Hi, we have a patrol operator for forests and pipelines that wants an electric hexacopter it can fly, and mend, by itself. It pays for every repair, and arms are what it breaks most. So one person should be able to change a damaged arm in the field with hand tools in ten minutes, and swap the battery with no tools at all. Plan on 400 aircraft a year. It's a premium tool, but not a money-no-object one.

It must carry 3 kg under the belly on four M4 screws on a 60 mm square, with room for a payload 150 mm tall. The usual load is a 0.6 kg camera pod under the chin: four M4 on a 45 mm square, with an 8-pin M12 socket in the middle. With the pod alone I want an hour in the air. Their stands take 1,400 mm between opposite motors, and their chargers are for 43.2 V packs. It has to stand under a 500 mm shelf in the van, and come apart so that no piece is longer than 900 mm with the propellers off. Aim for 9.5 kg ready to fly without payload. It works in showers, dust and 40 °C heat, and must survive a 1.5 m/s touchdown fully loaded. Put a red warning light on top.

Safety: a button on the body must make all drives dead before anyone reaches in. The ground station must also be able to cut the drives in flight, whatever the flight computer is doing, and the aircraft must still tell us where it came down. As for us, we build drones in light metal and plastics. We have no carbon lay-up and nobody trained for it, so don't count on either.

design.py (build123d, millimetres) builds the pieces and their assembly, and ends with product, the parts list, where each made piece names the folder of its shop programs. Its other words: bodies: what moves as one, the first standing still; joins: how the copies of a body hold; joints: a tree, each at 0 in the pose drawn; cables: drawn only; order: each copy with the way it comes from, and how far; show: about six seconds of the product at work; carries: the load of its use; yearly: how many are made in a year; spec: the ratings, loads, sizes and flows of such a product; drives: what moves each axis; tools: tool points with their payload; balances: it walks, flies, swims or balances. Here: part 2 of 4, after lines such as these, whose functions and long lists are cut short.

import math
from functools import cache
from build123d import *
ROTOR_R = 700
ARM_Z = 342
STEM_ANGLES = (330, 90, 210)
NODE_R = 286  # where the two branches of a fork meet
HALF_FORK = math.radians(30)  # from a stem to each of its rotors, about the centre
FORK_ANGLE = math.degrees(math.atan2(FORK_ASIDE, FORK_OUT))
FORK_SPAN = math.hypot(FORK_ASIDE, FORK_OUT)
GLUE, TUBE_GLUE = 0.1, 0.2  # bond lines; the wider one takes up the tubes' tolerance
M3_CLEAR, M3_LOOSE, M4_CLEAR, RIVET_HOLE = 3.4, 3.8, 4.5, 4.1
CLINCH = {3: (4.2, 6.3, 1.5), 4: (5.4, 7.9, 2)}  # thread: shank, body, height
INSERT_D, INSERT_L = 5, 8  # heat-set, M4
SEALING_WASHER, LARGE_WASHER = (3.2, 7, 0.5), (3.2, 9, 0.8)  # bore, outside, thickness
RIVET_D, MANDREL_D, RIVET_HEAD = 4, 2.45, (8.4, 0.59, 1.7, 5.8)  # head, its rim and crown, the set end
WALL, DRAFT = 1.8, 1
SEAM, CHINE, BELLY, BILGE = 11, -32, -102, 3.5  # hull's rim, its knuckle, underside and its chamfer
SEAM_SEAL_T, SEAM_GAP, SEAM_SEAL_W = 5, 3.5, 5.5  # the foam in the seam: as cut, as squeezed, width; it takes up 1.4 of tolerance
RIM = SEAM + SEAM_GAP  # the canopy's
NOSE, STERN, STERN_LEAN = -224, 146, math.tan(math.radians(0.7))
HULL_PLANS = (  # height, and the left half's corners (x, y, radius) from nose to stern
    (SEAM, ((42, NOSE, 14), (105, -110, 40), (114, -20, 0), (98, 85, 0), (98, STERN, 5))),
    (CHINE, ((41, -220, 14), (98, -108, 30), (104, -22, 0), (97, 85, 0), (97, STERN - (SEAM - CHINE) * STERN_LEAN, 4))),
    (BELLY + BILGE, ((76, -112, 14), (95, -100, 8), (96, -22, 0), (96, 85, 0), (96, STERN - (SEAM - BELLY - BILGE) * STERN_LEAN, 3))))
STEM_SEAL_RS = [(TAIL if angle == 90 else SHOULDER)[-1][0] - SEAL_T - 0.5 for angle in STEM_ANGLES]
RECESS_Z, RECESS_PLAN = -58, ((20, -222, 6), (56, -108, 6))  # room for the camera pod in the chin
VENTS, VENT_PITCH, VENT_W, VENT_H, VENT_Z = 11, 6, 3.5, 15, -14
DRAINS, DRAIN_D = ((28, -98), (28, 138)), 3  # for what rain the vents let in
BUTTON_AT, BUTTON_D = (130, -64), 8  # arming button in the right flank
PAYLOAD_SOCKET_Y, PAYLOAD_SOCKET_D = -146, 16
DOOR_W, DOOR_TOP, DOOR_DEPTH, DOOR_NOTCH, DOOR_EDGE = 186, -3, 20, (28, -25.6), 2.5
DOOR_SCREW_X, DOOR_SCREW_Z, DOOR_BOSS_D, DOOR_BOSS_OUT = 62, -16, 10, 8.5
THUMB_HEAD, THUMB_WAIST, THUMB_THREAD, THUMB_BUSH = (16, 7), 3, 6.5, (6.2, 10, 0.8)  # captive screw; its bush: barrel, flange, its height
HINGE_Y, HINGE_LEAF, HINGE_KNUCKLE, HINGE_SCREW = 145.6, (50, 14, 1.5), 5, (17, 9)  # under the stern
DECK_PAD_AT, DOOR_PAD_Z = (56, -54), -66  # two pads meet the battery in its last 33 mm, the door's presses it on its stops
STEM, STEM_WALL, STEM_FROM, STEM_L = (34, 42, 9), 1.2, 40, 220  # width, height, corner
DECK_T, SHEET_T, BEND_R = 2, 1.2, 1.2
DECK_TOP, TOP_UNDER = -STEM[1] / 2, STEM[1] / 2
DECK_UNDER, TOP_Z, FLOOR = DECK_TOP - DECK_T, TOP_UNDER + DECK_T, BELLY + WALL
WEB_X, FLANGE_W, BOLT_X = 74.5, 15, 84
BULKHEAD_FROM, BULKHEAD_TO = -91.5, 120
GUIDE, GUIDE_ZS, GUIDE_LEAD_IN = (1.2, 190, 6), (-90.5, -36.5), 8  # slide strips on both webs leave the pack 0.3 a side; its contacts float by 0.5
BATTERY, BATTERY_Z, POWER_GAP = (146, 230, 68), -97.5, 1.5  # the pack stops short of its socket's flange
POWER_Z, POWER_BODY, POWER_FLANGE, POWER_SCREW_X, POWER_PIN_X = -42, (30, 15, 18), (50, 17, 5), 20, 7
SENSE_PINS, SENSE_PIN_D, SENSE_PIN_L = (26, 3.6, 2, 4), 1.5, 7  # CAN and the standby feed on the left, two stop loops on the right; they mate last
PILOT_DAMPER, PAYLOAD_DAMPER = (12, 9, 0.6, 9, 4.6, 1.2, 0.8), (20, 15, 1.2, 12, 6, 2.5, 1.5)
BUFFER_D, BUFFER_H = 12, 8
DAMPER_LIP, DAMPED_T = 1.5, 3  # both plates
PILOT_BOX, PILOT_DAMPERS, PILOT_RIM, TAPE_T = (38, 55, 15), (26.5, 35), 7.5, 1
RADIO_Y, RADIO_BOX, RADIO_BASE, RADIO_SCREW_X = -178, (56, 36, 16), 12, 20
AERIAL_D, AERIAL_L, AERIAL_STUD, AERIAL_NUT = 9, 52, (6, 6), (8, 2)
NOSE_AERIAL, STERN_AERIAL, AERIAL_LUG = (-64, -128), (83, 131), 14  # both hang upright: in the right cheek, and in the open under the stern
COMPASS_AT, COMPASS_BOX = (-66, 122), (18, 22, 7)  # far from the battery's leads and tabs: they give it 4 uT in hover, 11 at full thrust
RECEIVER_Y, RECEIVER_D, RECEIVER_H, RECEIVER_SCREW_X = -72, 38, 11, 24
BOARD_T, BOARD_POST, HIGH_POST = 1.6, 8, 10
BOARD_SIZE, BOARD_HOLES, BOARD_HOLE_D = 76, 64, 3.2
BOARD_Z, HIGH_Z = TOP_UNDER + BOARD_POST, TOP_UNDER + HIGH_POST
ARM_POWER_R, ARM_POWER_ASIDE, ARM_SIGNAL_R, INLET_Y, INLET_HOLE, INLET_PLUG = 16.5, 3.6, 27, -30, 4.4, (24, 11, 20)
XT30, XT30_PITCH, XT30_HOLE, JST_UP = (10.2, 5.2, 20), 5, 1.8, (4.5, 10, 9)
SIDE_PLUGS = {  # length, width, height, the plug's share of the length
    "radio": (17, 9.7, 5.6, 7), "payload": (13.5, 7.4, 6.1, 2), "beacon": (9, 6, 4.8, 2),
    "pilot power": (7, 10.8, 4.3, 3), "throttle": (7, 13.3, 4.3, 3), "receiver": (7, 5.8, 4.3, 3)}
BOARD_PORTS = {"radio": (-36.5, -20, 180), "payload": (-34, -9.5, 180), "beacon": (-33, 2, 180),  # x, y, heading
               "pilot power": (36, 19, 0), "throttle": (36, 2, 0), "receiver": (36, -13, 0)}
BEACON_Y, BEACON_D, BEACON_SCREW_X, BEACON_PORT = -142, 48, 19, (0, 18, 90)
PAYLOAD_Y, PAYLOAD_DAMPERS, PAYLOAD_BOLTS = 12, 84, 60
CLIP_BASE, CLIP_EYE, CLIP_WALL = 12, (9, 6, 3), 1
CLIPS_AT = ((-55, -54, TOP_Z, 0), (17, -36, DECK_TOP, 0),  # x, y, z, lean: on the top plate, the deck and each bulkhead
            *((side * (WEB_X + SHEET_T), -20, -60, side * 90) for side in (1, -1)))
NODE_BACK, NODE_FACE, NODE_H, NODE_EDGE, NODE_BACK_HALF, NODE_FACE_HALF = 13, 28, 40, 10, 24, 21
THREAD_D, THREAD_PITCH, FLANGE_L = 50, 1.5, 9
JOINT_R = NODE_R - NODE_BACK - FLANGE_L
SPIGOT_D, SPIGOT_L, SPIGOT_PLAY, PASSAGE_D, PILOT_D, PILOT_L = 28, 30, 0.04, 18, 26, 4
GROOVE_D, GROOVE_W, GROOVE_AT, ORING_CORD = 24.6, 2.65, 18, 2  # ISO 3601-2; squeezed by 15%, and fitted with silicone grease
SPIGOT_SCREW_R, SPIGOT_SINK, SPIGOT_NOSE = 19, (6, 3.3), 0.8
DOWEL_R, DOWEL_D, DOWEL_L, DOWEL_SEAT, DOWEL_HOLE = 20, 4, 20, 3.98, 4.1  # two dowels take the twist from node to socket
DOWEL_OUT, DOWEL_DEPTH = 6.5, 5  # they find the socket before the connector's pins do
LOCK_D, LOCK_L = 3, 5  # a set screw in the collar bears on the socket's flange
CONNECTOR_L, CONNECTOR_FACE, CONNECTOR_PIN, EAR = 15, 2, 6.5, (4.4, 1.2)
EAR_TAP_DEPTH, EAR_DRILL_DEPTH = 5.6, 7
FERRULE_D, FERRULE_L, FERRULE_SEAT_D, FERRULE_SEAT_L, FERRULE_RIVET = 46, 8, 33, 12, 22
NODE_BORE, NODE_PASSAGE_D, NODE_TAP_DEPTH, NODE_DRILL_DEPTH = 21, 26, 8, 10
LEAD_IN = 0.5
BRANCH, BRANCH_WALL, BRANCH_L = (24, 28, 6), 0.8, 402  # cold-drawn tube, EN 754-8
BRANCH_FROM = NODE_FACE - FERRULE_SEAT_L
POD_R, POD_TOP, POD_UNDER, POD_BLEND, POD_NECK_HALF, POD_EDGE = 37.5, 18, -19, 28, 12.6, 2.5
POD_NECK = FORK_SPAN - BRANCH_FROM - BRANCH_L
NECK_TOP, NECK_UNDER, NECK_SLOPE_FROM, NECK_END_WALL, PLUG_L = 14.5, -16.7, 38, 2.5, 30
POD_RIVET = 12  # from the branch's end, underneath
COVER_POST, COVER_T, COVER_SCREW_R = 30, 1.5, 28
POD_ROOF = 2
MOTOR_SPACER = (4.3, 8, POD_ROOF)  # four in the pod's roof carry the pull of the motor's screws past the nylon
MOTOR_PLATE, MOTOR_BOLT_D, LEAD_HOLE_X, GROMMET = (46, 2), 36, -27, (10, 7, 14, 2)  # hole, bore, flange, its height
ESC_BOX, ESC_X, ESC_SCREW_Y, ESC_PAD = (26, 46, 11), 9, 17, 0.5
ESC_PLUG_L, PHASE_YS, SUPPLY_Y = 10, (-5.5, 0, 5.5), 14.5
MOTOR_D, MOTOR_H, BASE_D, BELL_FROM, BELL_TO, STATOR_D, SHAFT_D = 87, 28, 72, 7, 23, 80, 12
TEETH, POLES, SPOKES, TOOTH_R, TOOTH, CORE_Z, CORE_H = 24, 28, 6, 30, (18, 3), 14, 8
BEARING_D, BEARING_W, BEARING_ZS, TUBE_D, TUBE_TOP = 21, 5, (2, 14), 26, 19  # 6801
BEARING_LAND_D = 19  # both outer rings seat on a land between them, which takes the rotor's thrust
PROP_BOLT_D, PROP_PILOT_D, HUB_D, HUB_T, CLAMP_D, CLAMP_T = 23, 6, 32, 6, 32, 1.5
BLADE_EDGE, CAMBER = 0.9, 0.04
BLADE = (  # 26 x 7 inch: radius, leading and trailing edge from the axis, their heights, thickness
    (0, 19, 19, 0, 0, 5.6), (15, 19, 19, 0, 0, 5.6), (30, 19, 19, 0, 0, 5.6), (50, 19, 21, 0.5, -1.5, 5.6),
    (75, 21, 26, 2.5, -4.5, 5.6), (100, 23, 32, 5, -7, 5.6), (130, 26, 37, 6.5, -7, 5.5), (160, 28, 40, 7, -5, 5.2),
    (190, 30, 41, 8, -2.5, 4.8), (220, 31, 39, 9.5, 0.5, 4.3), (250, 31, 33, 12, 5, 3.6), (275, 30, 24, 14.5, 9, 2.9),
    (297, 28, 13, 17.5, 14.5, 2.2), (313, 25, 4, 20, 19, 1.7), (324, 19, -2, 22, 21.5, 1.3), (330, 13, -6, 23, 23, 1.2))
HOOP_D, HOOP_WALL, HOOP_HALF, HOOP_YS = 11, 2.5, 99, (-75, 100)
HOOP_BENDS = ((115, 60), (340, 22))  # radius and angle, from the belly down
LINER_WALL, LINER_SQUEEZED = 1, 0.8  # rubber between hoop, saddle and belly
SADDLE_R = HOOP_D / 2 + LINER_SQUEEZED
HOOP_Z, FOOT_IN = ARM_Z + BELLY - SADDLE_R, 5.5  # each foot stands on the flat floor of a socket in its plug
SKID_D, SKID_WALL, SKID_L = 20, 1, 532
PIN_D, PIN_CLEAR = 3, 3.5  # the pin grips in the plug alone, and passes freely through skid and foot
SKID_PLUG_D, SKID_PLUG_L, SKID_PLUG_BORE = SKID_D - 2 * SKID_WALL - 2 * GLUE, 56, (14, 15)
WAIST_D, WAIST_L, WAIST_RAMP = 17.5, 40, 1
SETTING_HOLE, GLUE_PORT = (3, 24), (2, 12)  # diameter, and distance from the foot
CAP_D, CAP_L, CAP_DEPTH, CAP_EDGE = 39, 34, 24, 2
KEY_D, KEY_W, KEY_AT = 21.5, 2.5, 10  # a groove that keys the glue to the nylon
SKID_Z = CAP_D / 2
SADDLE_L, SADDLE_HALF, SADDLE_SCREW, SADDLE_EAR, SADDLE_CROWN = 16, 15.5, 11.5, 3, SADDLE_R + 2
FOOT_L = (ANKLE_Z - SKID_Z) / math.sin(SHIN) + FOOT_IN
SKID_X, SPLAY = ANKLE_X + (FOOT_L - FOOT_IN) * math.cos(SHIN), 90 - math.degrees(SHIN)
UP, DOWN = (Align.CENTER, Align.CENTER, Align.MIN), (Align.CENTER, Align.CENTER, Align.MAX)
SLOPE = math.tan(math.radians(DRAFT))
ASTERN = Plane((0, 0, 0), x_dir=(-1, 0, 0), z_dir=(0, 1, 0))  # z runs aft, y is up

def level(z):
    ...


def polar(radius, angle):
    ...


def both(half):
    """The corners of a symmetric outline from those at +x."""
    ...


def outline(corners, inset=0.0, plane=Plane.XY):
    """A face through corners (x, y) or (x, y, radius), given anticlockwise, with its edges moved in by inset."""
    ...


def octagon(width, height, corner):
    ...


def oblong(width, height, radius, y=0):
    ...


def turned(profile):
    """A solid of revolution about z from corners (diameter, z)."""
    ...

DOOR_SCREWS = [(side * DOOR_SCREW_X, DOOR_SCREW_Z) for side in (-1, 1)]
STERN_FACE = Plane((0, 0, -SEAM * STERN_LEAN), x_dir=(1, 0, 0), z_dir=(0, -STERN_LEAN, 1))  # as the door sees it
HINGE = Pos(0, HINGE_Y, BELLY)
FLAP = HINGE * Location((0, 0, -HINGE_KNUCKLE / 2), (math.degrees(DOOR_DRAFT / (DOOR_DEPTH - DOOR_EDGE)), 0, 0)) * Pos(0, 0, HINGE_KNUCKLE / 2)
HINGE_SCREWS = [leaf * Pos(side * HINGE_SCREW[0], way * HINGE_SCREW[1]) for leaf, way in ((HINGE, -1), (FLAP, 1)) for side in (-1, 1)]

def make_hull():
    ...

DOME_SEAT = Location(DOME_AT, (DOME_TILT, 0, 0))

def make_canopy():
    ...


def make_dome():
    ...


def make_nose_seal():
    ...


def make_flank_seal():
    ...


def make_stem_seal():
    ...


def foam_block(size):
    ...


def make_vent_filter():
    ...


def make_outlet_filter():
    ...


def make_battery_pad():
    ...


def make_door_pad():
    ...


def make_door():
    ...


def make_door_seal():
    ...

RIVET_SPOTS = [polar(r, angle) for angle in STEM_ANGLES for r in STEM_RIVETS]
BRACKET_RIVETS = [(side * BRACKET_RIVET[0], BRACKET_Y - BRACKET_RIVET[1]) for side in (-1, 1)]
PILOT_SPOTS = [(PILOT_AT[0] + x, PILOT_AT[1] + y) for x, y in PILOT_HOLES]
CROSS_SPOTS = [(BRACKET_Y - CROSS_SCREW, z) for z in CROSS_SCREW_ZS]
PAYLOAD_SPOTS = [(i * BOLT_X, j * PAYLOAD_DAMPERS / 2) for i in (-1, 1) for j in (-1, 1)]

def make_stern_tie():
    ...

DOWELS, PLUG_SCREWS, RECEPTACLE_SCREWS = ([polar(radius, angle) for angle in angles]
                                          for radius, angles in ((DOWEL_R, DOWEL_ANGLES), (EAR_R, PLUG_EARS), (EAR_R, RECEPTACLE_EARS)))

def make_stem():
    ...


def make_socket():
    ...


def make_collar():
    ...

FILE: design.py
def make_spigot():
    shaft, pilot, end = SPIGOT_D - SPIGOT_PLAY, PILOT_D - SPIGOT_PLAY, FLANGE_L + PILOT_L
    with BuildPart() as spigot:
        add(turned([(PASSAGE_D, -SPIGOT_L), (shaft - 2 * SPIGOT_NOSE, -SPIGOT_L), (shaft, SPIGOT_NOSE - SPIGOT_L),
                    (shaft, -GROOVE_AT - GROOVE_W), (GROOVE_D, -GROOVE_AT - GROOVE_W), (GROOVE_D, -GROOVE_AT), (shaft, -GROOVE_AT),
                    (shaft, 0), (THREAD_D - 2, 0), (THREAD_D, 1), (THREAD_D, FLANGE_L - 1), (THREAD_D - 2, FLANGE_L),
                    (pilot, FLANGE_L), (pilot, end - LEAD_IN), (pilot - 2 * LEAD_IN, end), (PASSAGE_D, end)]))
        with PolarLocations(SPIGOT_SCREW_R, 4, 45):
            Cylinder(M3_CLEAR / 2, FLANGE_L, align=UP, mode=Mode.SUBTRACT)
            Cylinder(SPIGOT_SINK[0] / 2, SPIGOT_SINK[1], align=UP, mode=Mode.SUBTRACT)
        with Locations(*DOWELS):
            Cylinder(DOWEL_SEAT / 2, FLANGE_L, align=UP, mode=Mode.SUBTRACT)
        with Locations(*[(x, y, -SPIGOT_L) for x, y in PLUG_SCREWS]):
            Cylinder(1, EAR_TAP_DEPTH, align=UP, mode=Mode.SUBTRACT)
            Cylinder(0.8, EAR_DRILL_DEPTH, align=UP, mode=Mode.SUBTRACT)
    return spigot.part


def node_plan():
    """The node from above; +x is the stem's way outward."""
    face = [tuple(Vector(NODE_FACE, side * NODE_FACE_HALF).rotate(Axis.Z, FORK_ANGLE))[:2] for side in (-1, 1)]
    half = [*face, (-NODE_BACK, NODE_BACK_HALF)]
    return [(x, -y) for x, y in half[::-1]] + half


def make_node():
    corners = [Vector(c) for c in node_plan()]
    with BuildPart() as node:
        extrude(outline(node_plan()), NODE_H / 2, both=True)
        for a, b in zip(corners[::2], corners[1::2]):  # both flanks and the crotch are rounded above and below
            with BuildSketch(Plane((a + b) / 2, x_dir=(b - a).cross(Vector(0, 0, 1)), z_dir=b - a)):
                Rectangle(2 * NODE_EDGE, 2 * NODE_H)
                with Locations((-NODE_H, 0)):
                    RectangleRounded(2 * NODE_H, NODE_H, NODE_EDGE, mode=Mode.SUBTRACT)
            extrude(amount=NODE_H, both=True, mode=Mode.SUBTRACT)
        with Locations(Plane.YZ.offset(-NODE_BACK)):
            add(turned([(0, 0), (PILOT_D + 2 * LEAD_IN, 0), (PILOT_D, LEAD_IN), (PILOT_D, PILOT_L + 1), (NODE_BORE, PILOT_L + 1),
                        (NODE_BORE, NODE_BACK + 10), (0, NODE_BACK + 10)]), mode=Mode.SUBTRACT)
            with PolarLocations(SPIGOT_SCREW_R, 4, 45):
                Cylinder(1.5, NODE_TAP_DEPTH, align=UP, mode=Mode.SUBTRACT)
                Cylinder(1.25, NODE_DRILL_DEPTH, align=UP, mode=Mode.SUBTRACT)
            with Locations(*DOWELS):
                Cylinder(DOWEL_HOLE / 2, DOWEL_DEPTH, align=UP, mode=Mode.SUBTRACT)
        for angle in (-FORK_ANGLE, FORK_ANGLE):
            with Locations(Rot(0, 0, angle) * Plane.YZ.location):
                add(turned([(0, 0), (NODE_PASSAGE_D, 0), (NODE_PASSAGE_D, BRANCH_FROM), (FERRULE_SEAT_D, BRANCH_FROM),
                            (FERRULE_SEAT_D, NODE_FACE - LEAD_IN), (FERRULE_SEAT_D + 2 * LEAD_IN, NODE_FACE), (0, NODE_FACE)]), mode=Mode.SUBTRACT)
            with Locations(polar(FERRULE_RIVET, angle)):
                Cylinder(RIVET_HOLE / 2, NODE_H, align=DOWN, mode=Mode.SUBTRACT)
    return node.part


def make_ferrule():
    seat, back = FERRULE_SEAT_D - GLUE, LEAD_IN - FERRULE_SEAT_L
    with BuildPart() as ferrule:
        add(turned([(0, back), (seat - 0.6, back), (seat, back + 0.3), (seat, 0), (FERRULE_D - 2, 0), (FERRULE_D, 1), (FERRULE_D, FERRULE_L - 2),
                    (FERRULE_D - 4, FERRULE_L), (0, FERRULE_L)]))
        extrude(outline(octagon(*BRANCH), -TUBE_GLUE), FERRULE_SEAT_L, both=True, mode=Mode.SUBTRACT)
        with Locations(Plane.XZ * Pos(0, FERRULE_RIVET - NODE_FACE)):
            Cylinder(RIVET_HOLE / 2, FERRULE_D, align=UP, mode=Mode.SUBTRACT)
    return ferrule.part


def make_branch():
    with BuildPart() as branch:
        extrude(outline(octagon(*BRANCH)) - outline(octagon(*BRANCH), BRANCH_WALL), BRANCH_L, dir=(0, 0, 1))
        with Locations(Plane.XZ * Pos(0, FERRULE_RIVET - BRANCH_FROM), Plane.XZ * Pos(0, BRANCH_L - POD_RIVET)):
            Cylinder(RIVET_HOLE / 2, BRANCH[1], align=UP, mode=Mode.SUBTRACT)
    return branch.part


# ================================================================ Pods and propellers: z is the rotor's axis, the branch lies toward -x
def teardrop(inset, end, z):
    """The pod from above: a circle that blends into the neck, which ends at x = -end."""
    centre = Vector(-math.sqrt((POD_R + POD_BLEND) ** 2 - (POD_NECK_HALF + POD_BLEND) ** 2), POD_NECK_HALF + POD_BLEND)
    touch, half = centre.normalized() * (POD_R - inset), POD_NECK_HALF - inset
    with BuildSketch(level(z)) as plan:
        with BuildLine():
            ThreePointArc((touch.X, -touch.Y), (POD_R - inset, 0), touch)
            RadiusArc(touch, (centre.X, half), POD_BLEND + inset)
            Polyline((centre.X, half), (-end, half), (-end, -half), (centre.X, -half))
            RadiusArc((centre.X, -half), (touch.X, -touch.Y), POD_BLEND + inset)
        make_face()
    return plan.sketch


@cache
def pod_body(inset):
    """The pod's skin, filled; with an inset, the room inside it, which is open below."""
    end, top = POD_NECK - NECK_END_WALL * inset / WALL, POD_TOP - POD_ROOF * inset / WALL
    foot = (inset - POD_UNDER * SLOPE, end, POD_UNDER) if not inset else (inset - 0.1, end + 0.3, POD_UNDER - 1)
    with BuildPart() as body:
        loft([teardrop(*foot), teardrop(inset + 0.15 * bool(inset), end, 0),
              teardrop(inset + 0.4, end - 0.3 * bool(inset), POD_TOP - POD_EDGE - 0.4 * inset),
              teardrop(0.4 * inset + POD_EDGE, end - 0.4 * bool(inset), top)], ruled=True)
        with BuildSketch(Plane.XZ):  # the neck falls to the branch
            Polygon((-NECK_SLOPE_FROM, top), (-NECK_SLOPE_FROM, top + 1), (-POD_NECK, top + 1), (-POD_NECK, NECK_TOP - inset), align=None)
            if not inset:
                Polygon((-NECK_SLOPE_FROM, POD_UNDER), (-POD_NECK, NECK_UNDER), (-POD_NECK, POD_UNDER), align=None)
        extrude(amount=POD_R, both=True, mode=Mode.SUBTRACT)
    return body.part


def pod_passage():
    """The leads' way through the plug."""
    inset = BRANCH_WALL + TUBE_GLUE + WALL
    with BuildPart() as passage:
        loft([outline(octagon(*BRANCH), inset - 0.2, Plane.YZ.offset(-POD_NECK - PLUG_L)),
              outline(octagon(*BRANCH), inset + 0.2, Plane.YZ.offset(-POD_NECK + 6))], ruled=True)
    return passage.part


def make_pod():
    width, height, corner = BRANCH
    plug = both([(width / 2 - corner, -height / 2), (width / 2 - 0.15, corner - height / 2 - 0.15), (width / 2, 0),
                 (width / 2 - 0.15, height / 2 - corner + 0.15), (width / 2 - corner, height / 2)])
    with BuildPart() as pod:
        add(pod_body(0))
        add(pod_body(WALL), mode=Mode.SUBTRACT)
        extrude(outline(plug, BRANCH_WALL + TUBE_GLUE, Plane.YZ.offset(-POD_NECK)), PLUG_L, dir=(-1, 0, 0))
        chamfer(pod.faces().sort_by(Axis.X)[0].edges(), LEAD_IN)
        add(pod_passage(), mode=Mode.SUBTRACT)
        with Locations((-POD_NECK - POD_RIVET, 0)):
            Cylinder(RIVET_HOLE / 2, height, align=DOWN, mode=Mode.SUBTRACT)
        with Locations((0, 0, POD_TOP)):
            with PolarLocations(MOTOR_BOLT_D / 2, 4, 45):
                Cylinder(MOTOR_SPACER[1] / 2 + GLUE, 3 * WALL, mode=Mode.SUBTRACT)
            with Locations((LEAD_HOLE_X, 0)):
                Cylinder(GROMMET[0] / 2, 3 * WALL, mode=Mode.SUBTRACT)
    return pod.part


def make_motor_plate():
    with BuildPart() as plate:  # backs the pod's roof under the motor's screws and carries the cover's posts
        with BuildSketch() as plan:
            Circle(MOTOR_PLATE[0] / 2)
            with PolarLocations(COVER_SCREW_R / 2, 3):
                SlotCenterToCenter(COVER_SCREW_R, 11)
            with Locations((LEAD_HOLE_X, 0)):
                Circle(GROMMET[2] / 2 + 1, mode=Mode.SUBTRACT)
            fillet(plan.vertices().filter_by(lambda corner: abs(Vector(corner).length - MOTOR_PLATE[0] / 2) < 0.01), 2)
            Circle(11, mode=Mode.SUBTRACT)
            with PolarLocations(MOTOR_BOLT_D / 2, 4, 45):
                Circle(M4_CLEAR / 2, mode=Mode.SUBTRACT)
            with PolarLocations(COVER_SCREW_R, 3):
                Circle(CLINCH[3][0] / 2, mode=Mode.SUBTRACT)
        extrude(amount=MOTOR_PLATE[1])
    return plate.part


def make_pod_cover():
    with BuildPart() as cover:  # spreads the speed controller's heat
        extrude(teardrop(WALL + 0.3, POD_NECK - NECK_END_WALL - 0.3, 0), COVER_T, dir=(0, 0, 1))
        with PolarLocations(COVER_SCREW_R, 3):
            Hole(M3_CLEAR / 2)
        with Locations((ESC_X, -ESC_SCREW_Y), (ESC_X, ESC_SCREW_Y)):
            Hole(M3_CLEAR / 2)
        with Locations((LEAD_HOLE_X, 0)):
            Hole(DRAIN_D / 2)
    return cover.part


def blade_sections():
    """From tip to tip of a clockwise propeller: the points of each section's mean line, and half its thickness at each."""
    for way, (radius, lead, trail, lead_z, trail_z, thick) in [(-1, row) for row in BLADE[:0:-1]] + [(1, row) for row in BLADE]:
        wing, line = min(max((radius - BLADE[2][0]) / 60, 0), 1), []
        for u in (k / 8 for k in range(9)):
            shape = wing * math.sin(math.pi * u ** 0.7) + (1 - wing) * (1 - (2 * u - 1) ** 4)
            z = lead_z + (trail_z - lead_z) * u + wing * 4 * CAMBER * (lead + trail) * u * (1 - u)
            line.append((Vector(way * radius, way * ((lead + trail) * u - lead), z), (BLADE_EDGE + (thick - BLADE_EDGE) * shape) / 2))
        yield line[::way]


def even_spline(points):
    return Edge.make_spline(points, parameters=list(range(len(points))))


@cache
def make_clockwise_propeller():
    sections = []
    for line in blade_sections():
        upper, lower = ([point + Vector(0, 0, side * half) for point, half in line] for side in (1, -1))
        sections.append(Face(Wire([even_spline(upper), Edge.make_line(upper[-1], lower[-1]), even_spline(lower[::-1]),
                                   Edge.make_line(lower[0], upper[0])])))
    with BuildPart() as propeller:
        loft(sections)
        Cylinder(HUB_D / 2, HUB_T)
        Hole(PROP_PILOT_D / 2)
        with PolarLocations(PROP_BOLT_D / 2, 4, 45):
            Hole(M3_CLEAR / 2)
    return propeller.part


def make_anticlockwise_propeller():
    with BuildPart() as propeller:  # every second rotor turns the other way so that the torques cancel
        add(make_clockwise_propeller())
        mirror(about=Plane.XZ, mode=Mode.REPLACE)
    return propeller.part


def make_clamp_plate():
    with BuildPart() as plate:
        Cylinder(CLAMP_D / 2, CLAMP_T, align=UP)
        with PolarLocations(PROP_BOLT_D / 2, 4, 45):
            Hole(M3_CLEAR / 2)
    return plate.part


# ================================================================ Landing gear
def make_hoop():
    with BuildLine() as path:
        reach = Line((0, HOOP_Z), (HOOP_HALF, HOOP_Z))
        for radius, angle in HOOP_BENDS:
            reach = JernArc(reach @ 1, reach % 1, radius, -angle)
        Line(reach @ 1, reach @ 1 + (reach % 1) * FOOT_L)
    with BuildPart() as hoop:
        with BuildSketch(Plane.YZ):
            with Locations((0, HOOP_Z)):
                Circle(HOOP_D / 2)
                Circle(HOOP_D / 2 - HOOP_WALL, mode=Mode.SUBTRACT)
        sweep(path=Plane.XZ * Wire(path.edges()))
        chamfer(hoop.faces().filter_by(GeomType.PLANE).sort_by(Axis.Z)[0].outer_wire().edges(), LEAD_IN)
        with Locations(Location((SKID_X, 0, SKID_Z), (0, 90 - SPLAY, 0))):
            Cylinder(PIN_CLEAR / 2, SKID_D, mode=Mode.SUBTRACT)
        mirror(about=Plane.YZ)
    return hoop.part


def make_skid():
    with BuildPart() as skid:
        with BuildSketch(Plane.XZ):
            Circle(SKID_D / 2)
            Circle(SKID_D / 2 - SKID_WALL, mode=Mode.SUBTRACT)
        extrude(amount=SKID_L / 2, both=True)
        with Locations(*[(0, y) for y in HOOP_YS]):
            Cylinder((HOOP_D + GLUE) / 2, SKID_D, align=UP, mode=Mode.SUBTRACT)
            Cylinder(PIN_CLEAR / 2, 2 * SKID_D, rotation=(0, 90, 0), mode=Mode.SUBTRACT)
            with Locations((0, GLUE_PORT[1])):
                Cylinder(GLUE_PORT[0] / 2, 2 * SKID_D, rotation=(0, 90, 0), mode=Mode.SUBTRACT)
    return skid.part


def make_skid_plug():
    (bore, depth), end = SKID_PLUG_BORE, SKID_PLUG_L / 2
    half = [(WAIST_D, WAIST_L / 2 - WAIST_RAMP), (SKID_PLUG_D, WAIST_L / 2), (SKID_PLUG_D, end - LEAD_IN), (SKID_PLUG_D - 2 * LEAD_IN, end), (bore, end),
            (bore, end - depth), (0, end - depth - 0.3 * bore)]
    with BuildPart() as plug:  # the foot comes in from +y
        add(turned([*((d, -z) for d, z in half[::-1]), *half]))
        with Locations(Plane.XZ.offset(FOOT_IN)):
            Cylinder((HOOP_D + GLUE) / 2, SKID_D, align=DOWN, mode=Mode.SUBTRACT)
        Cylinder(PIN_D / 2, SKID_D, rotation=(0, 90, 0), mode=Mode.SUBTRACT)
        with Locations((0, 0, -SETTING_HOLE[1]), (0, 0, SETTING_HOLE[1])):
            Cylinder(SETTING_HOLE[0] / 2, SKID_D, rotation=(0, 90, 0), mode=Mode.SUBTRACT)
    return plug.part


def make_skid_cap():
    bore = SKID_D + GLUE
    key = [(bore, KEY_AT + KEY_W), (KEY_D, KEY_AT + KEY_W), (KEY_D, KEY_AT), (bore, KEY_AT)]
    return turned([(bore, CAP_DEPTH), *key, (bore, LEAD_IN), (bore + 2 * LEAD_IN, 0), (CAP_D - 2 * CAP_EDGE, 0), (CAP_D, CAP_EDGE),
                   (CAP_D, CAP_L - CAP_EDGE), (CAP_D - 2 * CAP_EDGE, CAP_L), (0, CAP_L), (0, CAP_DEPTH)])


def saddle_section():
    """About the hoop's axis; the ears seat on the belly, which lies above."""
    with BuildSketch() as section:
        with Locations((0, SADDLE_R)):
            Rectangle(2 * SADDLE_HALF, SADDLE_EAR, align=(Align.CENTER, Align.MAX))
            Rectangle(2 * SADDLE_CROWN, SADDLE_R, align=(Align.CENTER, Align.MAX))
        Circle(SADDLE_CROWN)
        with Locations((0, SADDLE_R)):
            Rectangle(2 * SADDLE_HALF, HOOP_D, align=(Align.CENTER, Align.MIN), mode=Mode.SUBTRACT)
        Circle(SADDLE_R, mode=Mode.SUBTRACT)
        Rectangle(2 * SADDLE_R, HOOP_D, align=(Align.CENTER, Align.MIN), mode=Mode.SUBTRACT)
    return section.sketch


def make_saddle():
    with BuildPart() as saddle:
        extrude(saddle_section(), SADDLE_L / 2, both=True)
        with Locations((-SADDLE_SCREW, 0), (SADDLE_SCREW, 0)):
            Cylinder(M3_CLEAR / 2, 2 * HOOP_D, rotation=(90, 0, 0), mode=Mode.SUBTRACT)
    return saddle.part


# ================================================================ Bought: motor, 8108 class; z = 0 is its mounting face
def make_motor_base():
    with BuildPart() as base:
        with BuildSketch():
            Circle(BASE_D / 2)
            with PolarLocations(-LEAD_HOLE_X, 4):
                Circle(GROMMET[2] / 2 + 0.5, mode=Mode.SUBTRACT)  # air windows; the leads leave by one
        extrude(amount=BELL_FROM - 1)
        with PolarLocations(MOTOR_BOLT_D / 2, 4, 45):
            Cylinder(4.5, 7.8, align=UP)
            Cylinder(2, 7.8, align=UP, mode=Mode.SUBTRACT)
        Cylinder(TUBE_D / 2, TUBE_TOP, align=UP)
        Hole(BEARING_LAND_D / 2)
        Cylinder(BEARING_D / 2, BEARING_ZS[0] + BEARING_W, align=UP, mode=Mode.SUBTRACT)
        with Locations((0, 0, BEARING_ZS[1])):
            Cylinder(BEARING_D / 2, BEARING_W, align=UP, mode=Mode.SUBTRACT)
    return base.part


def make_motor_stator():
    with BuildPart() as stator:  # laminated core
        with BuildSketch(level(CORE_Z - CORE_H / 2)):
            Circle(STATOR_D / 2)
            Circle(STATOR_D / 2 - 1.5, mode=Mode.SUBTRACT)
            with PolarLocations(STATOR_D / 2, TEETH, 180 / TEETH):
                Rectangle(5, 2, mode=Mode.SUBTRACT)
            with PolarLocations(TOOTH_R, TEETH):
                Rectangle(*TOOTH)
            Circle(22)
            Circle(TUBE_D / 2, mode=Mode.SUBTRACT)
        extrude(amount=CORE_H)
    return stator.part


def make_motor_winding():
    with BuildPart() as winding:  # a coil on each tooth, and the ring of wire that links them
        coil = loft([outline(oblong(width, 12.5, 2.2, 14.3), 0, Plane.YZ.offset(r)) for r, width in ((22.5, 5.2), (38, 8.6))], mode=Mode.PRIVATE)
        with PolarLocations(0, TEETH):
            add(coil)
        with BuildSketch(level(18.4)):
            Circle(24)
            Circle(19, mode=Mode.SUBTRACT)
        extrude(amount=1.2)
        with Locations((0, 0, CORE_Z)), PolarLocations(TOOTH_R, TEETH):
            Box(*TOOTH, CORE_H, mode=Mode.SUBTRACT)
    return winding.part


def make_motor_bell():
    rim, ring = MOTOR_D / 2, MOTOR_D / 2 - 1.5
    with BuildPart() as bell:
        add(turned([(0, MOTOR_H), (HUB_D, MOTOR_H), (HUB_D + 3, MOTOR_H - 2.5), (MOTOR_D - 1, BELL_TO), (MOTOR_D, BELL_TO - 0.5),
                    (MOTOR_D, BELL_FROM), (2 * ring, BELL_FROM), (2 * ring, BELL_TO - 2), (HUB_D, MOTOR_H - 5), (HUB_D, TUBE_TOP + 1),
                    (15, TUBE_TOP + 1), (15, TUBE_TOP + 0.05), (SHAFT_D - 0.04, TUBE_TOP + 0.05),
                    (SHAFT_D - 0.04, BEARING_ZS[0] - 0.05), (15, BEARING_ZS[0] - 0.05), (15, 1), (7, 1), (7, TUBE_TOP), (0, TUBE_TOP)]))
        with BuildSketch(level(BELL_TO - 3)):  # windows between the spokes
            Circle(rim - 2.5)
            Circle(HUB_D / 2 + 3, mode=Mode.SUBTRACT)
            with PolarLocations(rim / 2, SPOKES):
                Rectangle(rim, 5, mode=Mode.SUBTRACT)
        extrude(amount=8, mode=Mode.SUBTRACT)
        with Locations((0, 0, CORE_Z)), PolarLocations(STATOR_D / 2 + 1.5, POLES):  # magnets
            Box(2, 7, 10)
        with Locations((0, 0, MOTOR_H)):
            Cylinder(PROP_PILOT_D / 2 - 0.025, HUB_T - 0.5, align=UP)
            with PolarLocations(PROP_BOLT_D / 2, 4, 45):
                Cylinder(1.5, MOTOR_H - TUBE_TOP - 1, align=DOWN, mode=Mode.SUBTRACT)
    return bell.part


def make_motor_bearing():
    shield = [(15, BEARING_W), (15, BEARING_W - 0.4), (18.5, BEARING_W - 0.4), (18.5, BEARING_W)]
    return turned([(SHAFT_D, 0), (SHAFT_D, BEARING_W), *shield, (BEARING_D, BEARING_W), (BEARING_D, 0),
                   *[(d, BEARING_W - z) for d, z in shield[::-1]]])


# ================================================================ Bought: electrics, all
def make_speed_controller():
    with BuildPart() as esc:
        Box(ESC_BOX[0], ESC_BOX[1], ESC_BOX[2], align=UP)
        fillet(esc.edges().filter_by(Axis.Z), 3)
        with Locations((0, 0, ESC_BOX[2])), GridLocations(0, 5, 1, 5):
            Box(ESC_BOX[0] - 6, 2.5, 3, mode=Mode.SUBTRACT)
        with GridLocations(0, 2 * ESC_SCREW_Y, 1, 2):
            Cylinder(1.5, 6, align=UP, mode=Mode.SUBTRACT)
        with BuildSketch(Plane.YZ.offset(-ESC_BOX[0] / 2)):  # three bullet plugs for the motor and an XT30 2+2, drawn in their sockets
            with Locations(*[(y, ESC_BOX[2] / 2) for y in PHASE_YS]):
                Circle(2.5)
            with Locations((SUPPLY_Y, ESC_BOX[2] / 2)):
                RectangleRounded(11, 9, 2)
        extrude(amount=-ESC_PLUG_L)
    return esc.part


def make_thermal_pad():
    with BuildPart() as pad:
        Box(ESC_BOX[0] - 2, ESC_BOX[1] - 2, ESC_PAD, align=UP)
        with GridLocations(0, 2 * ESC_SCREW_Y, 1, 2):
            Hole(2)
    return pad.part


POWER_CONTACT_X, POWER_CONTACT_YS, SIGNAL_CONTACT_Y, CONTACT_LEAD_IN = 4.5, (0.5, -3.5), 5, 0.4
CONTACTS = [*[((side * POWER_CONTACT_X, y), 2.5) for side in (-1, 1) for y in POWER_CONTACT_YS],
            *[((2.2 * (k - 1.5), SIGNAL_CONTACT_Y), 1) for k in range(4)]]


def arm_connector(screws, pins):
    """Its ears seat on z = 0 and it faces +z; a pair of power contacts for each motor, and four for signals."""
    with BuildPart() as connector:
        with Locations((0, 0, CONNECTOR_FACE)):
            Cylinder((PASSAGE_D - 0.1) / 2, CONNECTOR_L + CONNECTOR_FACE, align=DOWN)
        with BuildSketch():
            for screw in screws:
                SlotCenterPoint(Vector(screw) / 2, screw, EAR[0])
            with Locations(*screws):
                Circle(1.05, mode=Mode.SUBTRACT)
        extrude(amount=EAR[1])
        for spot, d in CONTACTS:
            with Locations((*spot, CONNECTOR_FACE)):
                if pins:
                    add(turned([(0, 0), (d, 0), (d, CONNECTOR_PIN - 0.3), (d - 0.6, CONNECTOR_PIN), (0, CONNECTOR_PIN)]))
                else:
                    CounterSinkHole(d / 2 + 0.02, d / 2 + CONTACT_LEAD_IN, 9)
    return connector.part


def make_arm_plug():
    return arm_connector(PLUG_SCREWS, True)


def make_arm_receptacle():
    return arm_connector(RECEPTACLE_SCREWS, False)


def make_battery():
    width, length, height = BATTERY
    with BuildPart() as pack:
        Box(width, length, height, align=(Align.CENTER, Align.MIN, Align.MIN))
        fillet(pack.edges(), 4)
        with Locations(*[(side * POWER_PIN_X, 0, POWER_Z - BATTERY_Z) for side in (-1, 1)]):
            Cylinder(3.02, 26, rotation=(90, 0, 0), mode=Mode.SUBTRACT)
        with Locations(Plane.XZ * Pos(0, POWER_Z - BATTERY_Z)), GridLocations(*SENSE_PINS):
            Cylinder(SENSE_PIN_D / 2 + 0.02, 2 * SENSE_PIN_L, mode=Mode.SUBTRACT)
        with Locations((0, length, height - 18)):  # finger hold, with a lip to pull on
            Box(80, 32, 16, mode=Mode.SUBTRACT)
        with Locations((0, length - 9.5, height - 7)):
            Box(80, 13, 8, mode=Mode.SUBTRACT)
    return pack.part


def make_battery_socket():
    with BuildPart() as socket:  # its flange seats on z = 0 and faces the battery
        extrude(outline(oblong(*POWER_FLANGE[:2], 3)), POWER_FLANGE[2], dir=(0, 0, 1))
        extrude(outline(oblong(*POWER_BODY[:2], 2)), POWER_BODY[2], dir=(0, 0, -1))
        with Locations((0, 0, POWER_FLANGE[2])), GridLocations(2 * POWER_PIN_X, 0, 2, 1):
            Cylinder(3, 12 + POWER_GAP, align=UP)
        chamfer(socket.edges().group_by(Axis.Z)[-1], 2)  # their tips gather the pack's side play
        with Locations((0, 0, POWER_FLANGE[2])), GridLocations(*SENSE_PINS):
            Cylinder(SENSE_PIN_D / 2, SENSE_PIN_L, align=UP)
        with GridLocations(2 * POWER_SCREW_X, 0, 2, 1):
            Hole(1.5)
    return socket.part


def make_flight_controller():
    with BuildPart() as pilot:
        Box(*PILOT_BOX, align=UP)
        fillet(pilot.edges().filter_by(Axis.Z), 4)
        chamfer(pilot.edges().group_by(Axis.Z)[-1], 1)
        with Locations((0, 0, PILOT_BOX[2])), GridLocations(20, 12, 2, 4):  # latching sockets
            Box(4.5, 10, 1, mode=Mode.SUBTRACT)
    return pilot.part


def make_mounting_tape():
    return foam_block((PILOT_BOX[0] - 4, PILOT_BOX[1] - 4, TAPE_T))


def make_receiver():
    with BuildPart() as receiver:
        Cylinder(RECEIVER_D / 2, RECEIVER_H, align=UP)
        fillet(receiver.edges().group_by(Axis.Z)[-1], 3)
        with BuildSketch():
            SlotCenterToCenter(2 * RECEIVER_SCREW_X, 9)
        extrude(amount=BOARD_T)
        with GridLocations(2 * RECEIVER_SCREW_X, 0, 2, 1):
            Hole(BOARD_HOLE_D / 2)
    return receiver.part

def make_radio():
    width, length, height = RADIO_BOX
    with BuildPart() as radio:
        Box(width, length, height, align=UP)
        with Locations((0, 0, height)), GridLocations(6, 0, 8, 1):  # cooling fins, in line with the vents
            Box(3.5, length, height - RADIO_BASE, align=DOWN, mode=Mode.SUBTRACT)
        with Locations((0, 0, height / 2)), GridLocations(width, 0, 2, 1):  # the aerials' plugs, drawn in their sockets
            Cylinder(2.5, 8, rotation=(0, 90, 0))
        with Locations((0, 0, height)), GridLocations(2 * RADIO_SCREW_X, 0, 2, 1):
            CounterBoreHole(M3_CLEAR / 2, 3.25, height - RADIO_BASE)
    return radio.part


def make_aerial():
    stud, reach = AERIAL_STUD  # it seats on z = 0, and its lead leaves through the stud
    return turned([(0, -reach), (stud, -reach), (stud, 0), (AERIAL_D, 0), (AERIAL_D, 8), (AERIAL_D - 1.5, 10), (AERIAL_D - 3, AERIAL_L - 1),
                   (AERIAL_D - 5, AERIAL_L), (0, AERIAL_L)])


def make_compass():
    with BuildPart() as compass:
        Box(*COMPASS_BOX, align=UP)
        fillet(compass.edges().filter_by(Axis.Z), 2)
        with Locations((0, -COMPASS_BOX[1] / 2, COMPASS_BOX[2] / 2)):  # latching socket
            Box(8, 2, 4, mode=Mode.SUBTRACT)
    return compass.part


def keyed_pair(plan, height, parting):
    """A socket with its plug in it; the shell's bevelled corners let it in one way round only."""
    with BuildPart() as pair:
        extrude(outline(plan), height, dir=(0, 0, 1))
        extrude(outline(plan, -1, level(parting)) - outline(plan, 0.5, level(parting)), 0.5, dir=(0, 0, 1), mode=Mode.SUBTRACT)
    return pair.part


def make_inlet_plug():
    width, depth, height = INLET_PLUG
    return keyed_pair(both([(width / 2 - 4, -depth / 2), (width / 2, 4 - depth / 2), (width / 2, depth / 2)]), height, height / 2)


def make_cable_clip():
    width, length, height = CLIP_EYE
    with BuildPart() as clip:  # the leads run along y
        Box(CLIP_BASE, CLIP_BASE, CLIP_WALL, align=UP)
        Box(width + 2 * CLIP_WALL, length, height + 2 * CLIP_WALL, align=UP)
        with Locations((0, 0, CLIP_WALL)):
            Box(width, length, height, align=UP, mode=Mode.SUBTRACT)
            Box(width, length, CLIP_WALL, align=(Align.MIN, Align.CENTER, Align.MIN), mode=Mode.SUBTRACT)
    return clip.part


def make_xt30():
    length, width, height = XT30
    half = [(-length / 2, width / 2), (length / 2 - 1.5, width / 2), (length / 2, width / 2 - 1.5)]
    return keyed_pair([(x, -y) for x, y in half] + half[::-1], height, height / 2)


def make_upright_plug():
    with BuildPart() as pair:  # JST PH header with its plug
        Box(JST_UP[0], JST_UP[1], 6, align=UP)
        Box(JST_UP[0] - 1, JST_UP[1] - 1, JST_UP[2], align=UP)
    return pair.part


def side_plug(name):
    length, width, height, out = SIDE_PLUGS[name]
    with BuildPart() as pair:  # a header with its plug, which leaves toward +x
        with Locations((-out / 2, 0, 0)):
            Box(length - out, width, height, align=UP)
        with Locations((0, 0, 0.5)):
            Box(length, width - 1, height - 1, align=UP)
    return pair.part


def make_battery_guide():
    thick, length, width = GUIDE
    with BuildPart() as strip:  # its back lies on z = 0; the end that the pack meets first is skived
        extrude(outline([(0, 0), (length, 0), (length, 0.3), (length - GUIDE_LEAD_IN, thick), (0, thick)], 0, Plane.YZ), width / 2, both=True)
    return strip.part


def make_arming_button():
    return turned([(0, 2), (6, 2), (6, 1.5), (9, 1.5), (10, 1), (10, 0), (BUTTON_D, 0), (BUTTON_D, -11), (0, -11)])


def panel_nut(bore, flats, height):
    with BuildPart() as nut:
        with BuildSketch():
            RegularPolygon(flats / 2, 6, major_radius=False)
            Circle(bore / 2, mode=Mode.SUBTRACT)
        extrude(amount=-height)
    return nut.part


M12_PINS = [*[polar(2.75, angle) for angle in (116, 167.4, 218.9, 270.3, 321.7, 13.1, 64.6)], (0, 0)]
M12_FACE, M12_TAIL, M12_CUP, M12_DEEP = 4, 15, 4, 9


def make_payload_socket():
    return turned([(12, -M12_TAIL), (PAYLOAD_SOCKET_D, -M12_TAIL), (PAYLOAD_SOCKET_D, 0), (20, 0), (20, M12_FACE - 0.4), (19.2, M12_FACE),
                   (12, M12_FACE)])


def make_payload_insert():
    with BuildPart() as insert:
        add(turned([(0, -M12_TAIL), (12, -M12_TAIL), (12, M12_FACE - M12_DEEP), (8.4, M12_FACE - M12_DEEP), (8.4, M12_FACE - 0.5),
                    (0, M12_FACE - 0.5)]))
        with Locations((0, 4.2, M12_FACE)):  # coding A
            Box(0.9, 0.7, 2 * M12_DEEP, mode=Mode.SUBTRACT)
        with Locations(*M12_PINS):
            Hole(0.63)
    return insert.part


def make_payload_contacts():
    with BuildPart() as contacts:
        with Locations(*[(x, y, -M12_TAIL - M12_CUP) for x, y in M12_PINS]):
            Cylinder(0.6, M12_CUP + M12_TAIL + M12_FACE - 0.8, align=UP)
            Cylinder(0.42, M12_CUP - 0.8, align=UP, mode=Mode.SUBTRACT)
        with Locations(*[(x, y, M12_FACE - 0.8) for x, y in M12_PINS]):
            Cylinder(0.42, M12_DEEP, align=DOWN, mode=Mode.SUBTRACT)
    return contacts.part


def make_payload_socket_nut():
    with BuildPart() as nut:
        with Locations((0, 0, -2)):
            add(panel_nut(PAYLOAD_SOCKET_D + 0.08, 19, 3))
    return nut.part


# ================================================================ Bought: fasteners and rubber parts
def button_screw(d, length):
    head, height, key = {3: (5.7, 1.65, 2), 4: (7.6, 2.2, 2.5)}[d]
    dome = [(head * across, height * up) for across, up in ((1, 0), (1, 0.15), (0.91, 0.4), (0.7, 0.76), (0.44, 1), (0, 1))]
    with BuildPart() as screw:  # ISO 7380
        add(turned([(0, -length), (0.77 * d, -length), (d, 0.12 * d - length), (d, 0), *dome]))
        with BuildSketch(level(0.2 * d)):
            RegularPolygon(key / 2, 6, major_radius=False)
        extrude(amount=d, mode=Mode.SUBTRACT)
    return screw.part


def cap_screw(d, length):
    head, key = {2: (3.8, 1.5), 3: (5.5, 2.5), 4: (7, 3)}[d]
    with BuildPart() as screw:  # ISO 4762
        add(turned([(0, -length), (0.77 * d, -length), (d, 0.12 * d - length), (d, 0), (head, 0), (head, 0.9 * d), (0.9 * head, d), (0, d)]))
        with BuildSketch(level(0.45 * d)):
            RegularPolygon(key / 2, 6, major_radius=False)
        extrude(amount=d, mode=Mode.SUBTRACT)
    return screw.part


def make_collar_screw():
    with BuildPart() as screw:  # ISO 4026, flat point
        add(turned([(0, -LOCK_L), (0.77 * LOCK_D, -LOCK_L), (LOCK_D, 0.12 * LOCK_D - LOCK_L), (LOCK_D, 0), (0, 0)]))
        with BuildSketch():
            RegularPolygon(0.75, 6, major_radius=False)
        extrude(amount=-2, mode=Mode.SUBTRACT)
    return screw.part


THUMB_REACH = THUMB_BUSH[2] + DOOR_DEPTH - DOOR_BOSS_OUT + 0.5  # from the head to the thread


def make_door_screw():
    (head, height), tip = THUMB_HEAD, -THUMB_REACH - THUMB_THREAD
    with BuildPart() as screw:  # its waist runs in the lip of its bush, which the thread cannot pass
        add(turned([(0, tip), (3.1, tip), (4, tip + 0.5), (4, -THUMB_REACH), (THUMB_WAIST, -THUMB_REACH), (THUMB_WAIST, 0), (head / 2, 0),
                    (head / 2, 2), (head, 2), (head, height - 0.5), (head - 1, height), (0, height)]))
        with PolarLocations(head / 2, 18):
            Cylinder(0.7, height, align=UP, mode=Mode.SUBTRACT)
    return screw.part


def make_door_screw_bush():
    (barrel, flange, height), lip, reach = THUMB_BUSH, THUMB_WAIST + 0.3, DOOR_DEPTH - DOOR_BOSS_OUT
    return turned([(M4_CLEAR, -reach), (barrel, -reach), (barrel, 0), (flange, 0), (flange, height), (lip, height), (lip, 0), (M4_CLEAR, 0)])


def hinge_leaf(way):
    """Its back lies on z = 0, toward +y or -y; the flap has the middle knuckle, the fixed leaf the outer two and the pin."""
    (length, width, thickness), radius = HINGE_LEAF, HINGE_KNUCKLE / 2
    knuckles = [(0, length / 2 - 0.4)] if way > 0 else [(side * 3 * length / 8, length / 4) for side in (-1, 1)]
    with BuildPart() as leaf:
        with Locations((0, way * (width + radius + 0.3) / 2)):
            Box(length, width - radius - 0.3, thickness, align=DOWN)
        for x, reach in knuckles:
            with Locations((x, way * width / 2)):
                Box(reach, width, thickness, align=DOWN)
            with Locations((x, 0, -radius)):
                Cylinder(radius, reach, rotation=(0, 90, 0))
        with Locations((0, 0, -radius)):
            Cylinder(radius - thickness, length, rotation=(0, 90, 0), mode=Mode.SUBTRACT if way > 0 else Mode.ADD)
        with Locations(*[(side * HINGE_SCREW[0], way * HINGE_SCREW[1]) for side in (-1, 1)]):
            Hole(M3_CLEAR / 2)
    return leaf.part


def clinch_nut(d):
    shank, body, height = CLINCH[d]
    return turned([(d, -0.9), (shank, -0.9), (shank, 0), (body, 0), (body, height), (d, height)])


def bush(bore, d, low, high):
    return turned([(bore, low), (d, low), (d, high), (bore, high)])


def washer(bore, d, thickness):
    return bush(bore, d, 0, thickness)


def rivet_body(grip):
    head, rim, crown_h, bulb = RIVET_HEAD
    with BuildPart() as body:  # blind rivet, as set
        with BuildSketch(Plane.XZ):
            with BuildLine():
                Polyline((head / 2, rim), (head / 2, 0), (RIVET_D / 2, 0), (RIVET_D / 2, -grip))
                Spline((RIVET_D / 2, -grip), (bulb / 2, -grip - 0.4 * RIVET_D), (0.54 * RIVET_D, -grip - RIVET_D), tangents=((1, 0), (-0.2, -1)))
                Polyline((0.54 * RIVET_D, -grip - RIVET_D), (MANDREL_D / 2, -grip - RIVET_D), (MANDREL_D / 2, crown_h))
                ThreePointArc((MANDREL_D / 2, crown_h), (0.32 * head, rim + 0.72 * (crown_h - rim)), (head / 2, rim))
            make_face()
        revolve(axis=Axis.Z)
    return body.part


def rivet_mandrel(grip):
    with BuildPart() as mandrel:
        with Locations((0, 0, -grip - RIVET_D)):
            Cylinder(MANDREL_D / 2, grip + RIVET_D + 0.3 * RIVET_HEAD[2], align=UP)
            Cylinder(0.46 * RIVET_D, 0.4 * RIVET_D, align=DOWN)
        fillet(mandrel.edges().group_by(Axis.Z)[0], 0.25 * RIVET_D)
    return mandrel.part


def make_dowel():
    return turned([(0, 0), (DOWEL_D - 0.8, 0), (DOWEL_D, 0.4), (DOWEL_D, DOWEL_L - 0.4), (DOWEL_D - 0.8, DOWEL_L), (0, DOWEL_L)])


def make_spring_pin():
    with BuildPart() as pin:
        add(turned([(1.8, 0), (PIN_D - 0.6, 0), (PIN_D, -0.6), (PIN_D, 0.6 - SKID_D), (PIN_D - 0.6, -SKID_D), (1.8, -SKID_D)]))
        with Locations((0, -PIN_D / 2)):
            Box(0.36, PIN_D, SKID_D, align=DOWN, mode=Mode.SUBTRACT)
    return pin.part


def make_o_ring():
    with BuildPart() as ring:
        Torus((GROOVE_D + ORING_CORD) / 2, ORING_CORD / 2)
    return ring.part


def grommet(hole, bore, flange, height, panel):
    """It stands on z = 0 and grips a panel that lies on its lower flange."""
    top, edge = 2 * height + panel, 0.3 * height
    return turned([(bore, 0), (flange - 2 * edge, 0), (flange, edge), (flange, height), (hole, height), (hole, height + panel),
                   (flange, height + panel), (flange, top - edge), (flange - 2 * edge, top), (bore, top)])


def ball_damper(ball, height, wall, hole, sleeve, *_):
    """Its foot stands on z = 0 and grips the sleeve; the plate rests on the ball, round a neck that stays clear of the sleeve."""
    neck, lip, top = hole / 2 - wall - 0.1, hole / 2 + 1.2, height + DAMPED_T + DAMPER_LIP
    with BuildPart() as damper:
        with BuildSketch(Plane.XZ):
            with BuildLine():
                Polyline((neck, height - 1.5), (neck, top), (lip - 0.6, top), (lip, top - DAMPER_LIP), (hole / 2, top - DAMPER_LIP),
                         (hole / 2, height), (lip, height), (lip, height - 1), (hole / 2, height - 1.5))
                ThreePointArc((hole / 2, height - 1.5), (ball / 2, height / 2), (hole / 2, 1.5))
                Polyline((hole / 2, 1.5), (lip, 1), (lip, 0), (sleeve / 2, 0), (sleeve / 2, 1.5), (neck, 1.5))
                ThreePointArc((neck, 1.5), (ball / 2 - wall, height / 2), (neck, height - 1.5))
            make_face()
        revolve(axis=Axis.Z)
    return damper.part


def make_damper_buffer():
    foot, sleeve = PAYLOAD_DAMPER[3] - 2 * PAYLOAD_DAMPER[2] - 0.4, PAYLOAD_DAMPER[4]
    return turned([(sleeve, 0), (foot, 0), (BUFFER_D, 1.2), (BUFFER_D, BUFFER_H - 1), (BUFFER_D - 2, BUFFER_H), (sleeve, BUFFER_H)])


def sleeve_length(damper):
    return damper[1] + DAMPED_T + DAMPER_LIP + damper[5]


def damper_sleeve(damper):
    """Its flange is wider than the plate's hole, so that a torn damper drops nothing."""
    flange, d, length = damper[3] + 2.4, damper[4], sleeve_length(damper)
    return turned([(3.2, 0), (d, 0), (d, length), (flange, length), (flange, length + damper[6]), (3.2, length + damper[6])])


# ================================================================ Places
BODY, AXIAL, FLIP = Pos(0, 0, ARM_Z), Plane.YZ.location, Rot(180, 0, 0)
ARMS = [BODY * Rot(0, 0, angle) for angle in STEM_ANGLES]
JOINTS = [arm * Pos(JOINT_R, 0, 0) * AXIAL for arm in ARMS]
NODES = [arm * Pos(NODE_R, 0, 0) for arm in ARMS]
BRANCHES = [node * Rot(0, 0, side * FORK_ANGLE) for node in NODES for side in (-1, 1)]
PODS = [branch * Pos(FORK_SPAN, 0, 0) for branch in BRANCHES]
MOTORS = [pod * Pos(0, 0, POD_TOP) for pod in PODS]
ROTORS = [arm * Rot(0, 0, side * math.degrees(HALF_FORK)) * Pos(ROTOR_R, 0, POD_TOP) for arm in ARMS for side in (-1, 1)]
SKIDS = [Location((side * SKID_X, 0, SKID_Z), (0, -side * SPLAY, 0)) for side in (1, -1)]
SADDLES = [Location((side * BOLT_X, y, HOOP_Z)) * AXIAL for y in HOOP_YS for side in (1, -1)]
PAYLOAD_HANGERS = [BODY * Pos(x, y + PAYLOAD_Y, BELLY) * FLIP for x, y in PAYLOAD_SPOTS]
PILOT_MOUNTS = [BODY * Pos(x, y, DECK_TOP + LARGE_WASHER[2]) for x, y in PILOT_SPOTS]
PAYLOAD_MOUNTS = [place * Pos(0, 0, LARGE_WASHER[2]) for place in PAYLOAD_HANGERS]
PILOT_SLEEVE_L, PAYLOAD_SLEEVE_L = sleeve_length(PILOT_DAMPER), sleeve_length(PAYLOAD_DAMPER)
PILOT_Z = DECK_TOP + LARGE_WASHER[2] + PILOT_DAMPER[1] + DAMPED_T + TAPE_T
PAYLOAD_Z = BELLY - LARGE_WASHER[2] - PAYLOAD_SLEEVE_L + PAYLOAD_DAMPER[1]
AERIALS = [(BODY * Pos(*NOSE_AERIAL, DECK_UNDER) * FLIP, DECK_T), (BODY * Pos(*STERN_AERIAL, BELLY) * FLIP, WALL)]  # seat, panel
AFT = BODY * ASTERN.location
DOOR = AFT * Pos(0, 0, STERN)
CLIPS = [BODY * Location((x, y, z), (0, lean, 0)) for x, y, z, lean in CLIPS_AT]
NOSE_LEAN = math.degrees(math.atan2(HULL_PLANS[1][1][0][1] - NOSE, SEAM - HULL_PLANS[1][0]))
PORTS = {name: BODY * Location((x, y, BOARD_Z + BOARD_T), (0, 0, heading)) for name, (x, y, heading) in BOARD_PORTS.items()}
BEACON_PLUG = BODY * Location((BEACON_PORT[0], BEACON_Y + BEACON_PORT[1], HIGH_Z + BOARD_T), (0, 0, BEACON_PORT[2]))
PADS = [BODY * Pos(side * DECK_PAD_AT[0], DECK_PAD_AT[1], DECK_UNDER) * Rot(180, 0, 90) for side in (-1, 1)]
WEBS = [BODY * Location((side * WEB_X, 0, 0), (0, side * 90, 0)) for side in (1, -1)]  # on each web's inner face; z points outward
CROSS_SEATS = [web * Pos(-side * z, y) for web, side in zip(WEBS, (1, -1)) for y, z in CROSS_SPOTS]
GUIDES = [web * Location((-side * z, BULKHEAD_TO - GUIDE[1], 0), (0, 180, 0)) for web, side in zip(WEBS, (1, -1)) for z in GUIDE_ZS]
PAYLOAD_SOCKET = BODY * Pos(0, PAYLOAD_SOCKET_Y, RECESS_Z) * FLIP


def spots(places, z):
    return [BODY * Pos(x, y, z) for x, y in places]


def ring_of(places, radius, count, first, z):
    return [place * Pos(*polar(radius, first + k * 360 / count), z) for place in places for k in range(count)]


DECK_RIVETS = [place * FLIP for place in spots(RIVET_SPOTS, DECK_UNDER)] + spots(RIVET_SPOTS, TOP_Z) + spots(BRACKET_RIVETS, DECK_TOP)
FORK_RIVETS = [place * Pos(FERRULE_RIVET, 0, -NODE_H / 2) * FLIP for place in BRANCHES]
POD_RIVETS = [place * Pos(-POD_NECK - POD_RIVET, 0, -BRANCH[1] / 2) * FLIP for place in PODS]
RIVET_GRIPS = (DECK_T + STEM_WALL, (NODE_H - BRANCH[1]) / 2 + BRANCH_WALL, BRANCH_WALL + TUBE_GLUE + WALL)

if __name__ == "__main__":
    stem, socket, collar, spigot = make_stem(), make_socket(), make_collar(), make_spigot()
    node, ferrule, branch = make_node(), make_ferrule(), make_branch()
    pod, motor_plate, pod_cover, clamp_plate = make_pod(), make_motor_plate(), make_pod_cover(), make_clamp_plate()
    clockwise, anticlockwise = make_clockwise_propeller(), make_anticlockwise_propeller()
    base, stator, winding, bell, bearing = make_motor_base(), make_motor_stator(), make_motor_winding(), make_motor_bell(), make_motor_bearing()
    hoop, skid, cap, saddle, flank_seal, pad = make_hoop(), make_skid(), make_skid_cap(), make_saddle(), make_flank_seal(), make_battery_pad()
    esc, thermal_pad, plug, receptacle = make_speed_controller(), make_thermal_pad(), make_arm_plug(), make_arm_receptacle()
    xt30, upright_plug, beacon_plug, tie, guide = make_xt30(), make_upright_plug(), side_plug("beacon"), make_stern_tie(), make_battery_guide()
    m3x5, m3x6, m3x8, m3x12, m3x14, m3x16, m3x20, m3x25, m3x30 = (button_screw(3, length) for length in (5, 6, 8, 12, 14, 16, 20, 25, 30))
    motor_screw, spigot_screw, ear_screw, collar_screw = cap_screw(4, 10), cap_screw(3, 12), cap_screw(2, 6), make_collar_screw()
    door_screw, door_bush, skid_plug, outlet_filter = make_door_screw(), make_door_screw_bush(), make_skid_plug(), make_outlet_filter()
    nut3, nut4, insert = clinch_nut(3), clinch_nut(4), bush(4, INSERT_D, -INSERT_L, 0)
    canopy_washer, large_washer, motor_spacer = washer(*SEALING_WASHER), washer(*LARGE_WASHER), washer(*MOTOR_SPACER)
    stem_seal, clip, aerial, aerial_nut = make_stem_seal(), make_cable_clip(), make_aerial(), panel_nut(AERIAL_STUD[0], *AERIAL_NUT)
    liner = bush(HOOP_D, HOOP_D + 2 * LINER_WALL, -SADDLE_L / 2, SADDLE_L / 2)
    post, high_post, cover_post = (bush(3, CLINCH[3][0], 0, length) for length in (BOARD_POST, HIGH_POST, COVER_POST))
    deck_rivet, fork_rivet, pod_rivet = (rivet_body(grip) for grip in RIVET_GRIPS)
    deck_mandrel, fork_mandrel, pod_mandrel = (rivet_mandrel(grip) for grip in RIVET_GRIPS)
    dowel, spring_pin, o_ring, lead_grommet = make_dowel(), make_spring_pin(), make_o_ring(), grommet(*GROMMET, POD_ROOF)
    damper, buffer, sleeve = ball_damper(*PAYLOAD_DAMPER), make_damper_buffer(), damper_sleeve(PAYLOAD_DAMPER)
    pilot_damper, pilot_sleeve = ball_damper(*PILOT_DAMPER), damper_sleeve(PILOT_DAMPER)
    assembly = Compound(children=[
        BODY * make_hull(),  # Hull-1
        BODY * make_canopy(),  # Canopy-1
        BODY * DOME_SEAT * make_dome(),  # Dome-1
        DOOR * make_door(),  # Door-1
        DOOR * STERN_FACE.location * make_door_seal(),  # Door seal-1
        *[DOOR * Pos(x, y, DOOR_BOSS_OUT) * insert for x, y in DOOR_SCREWS],  # Door insert
        *[DOOR * Pos(x, y, DOOR_DEPTH) * door_bush for x, y in DOOR_SCREWS],  # Door screw bush
        *[DOOR * Pos(x, y, DOOR_DEPTH + THUMB_BUSH[2]) * door_screw for x, y in DOOR_SCREWS],  # Door screw
        BODY * HINGE * hinge_leaf(-1),  # Hinge leaf-1
        BODY * FLAP * hinge_leaf(1),  # Hinge flap-1
        *[BODY * place * Pos(0, 0, WALL) * nut3 for place in HINGE_SCREWS],  # Hinge nut
        *[BODY * place * Pos(0, 0, -HINGE_LEAF[2]) * FLIP * m3x5 for place in HINGE_SCREWS],  # Hinge screw
        DOOR * Pos(0, DOOR_PAD_Z, DOOR_DEPTH - WALL) * FLIP * make_door_pad(),  # Door pad-1
        BODY * Pos(0, 0, RIM - SEAM_SEAL_T) * make_nose_seal(),  # Nose seal-1
        *[BODY * place * flank_seal for place in (Pos(0, 0, RIM - SEAM_SEAL_T), Location((0, 0, RIM), (0, 180, 0)))],  # Flank seal
        *[arm * Pos(radius, 0, 0) * AXIAL * stem_seal for arm, radius in zip(ARMS, STEM_SEAL_RS)],  # Stem seal
        BODY * Location((0, NOSE + WALL, SEAM), (NOSE_LEAN - 90, 0, 0)) * Pos(0, SEAM - VENT_Z, 0.05) * make_vent_filter(),  # Vent filter-1
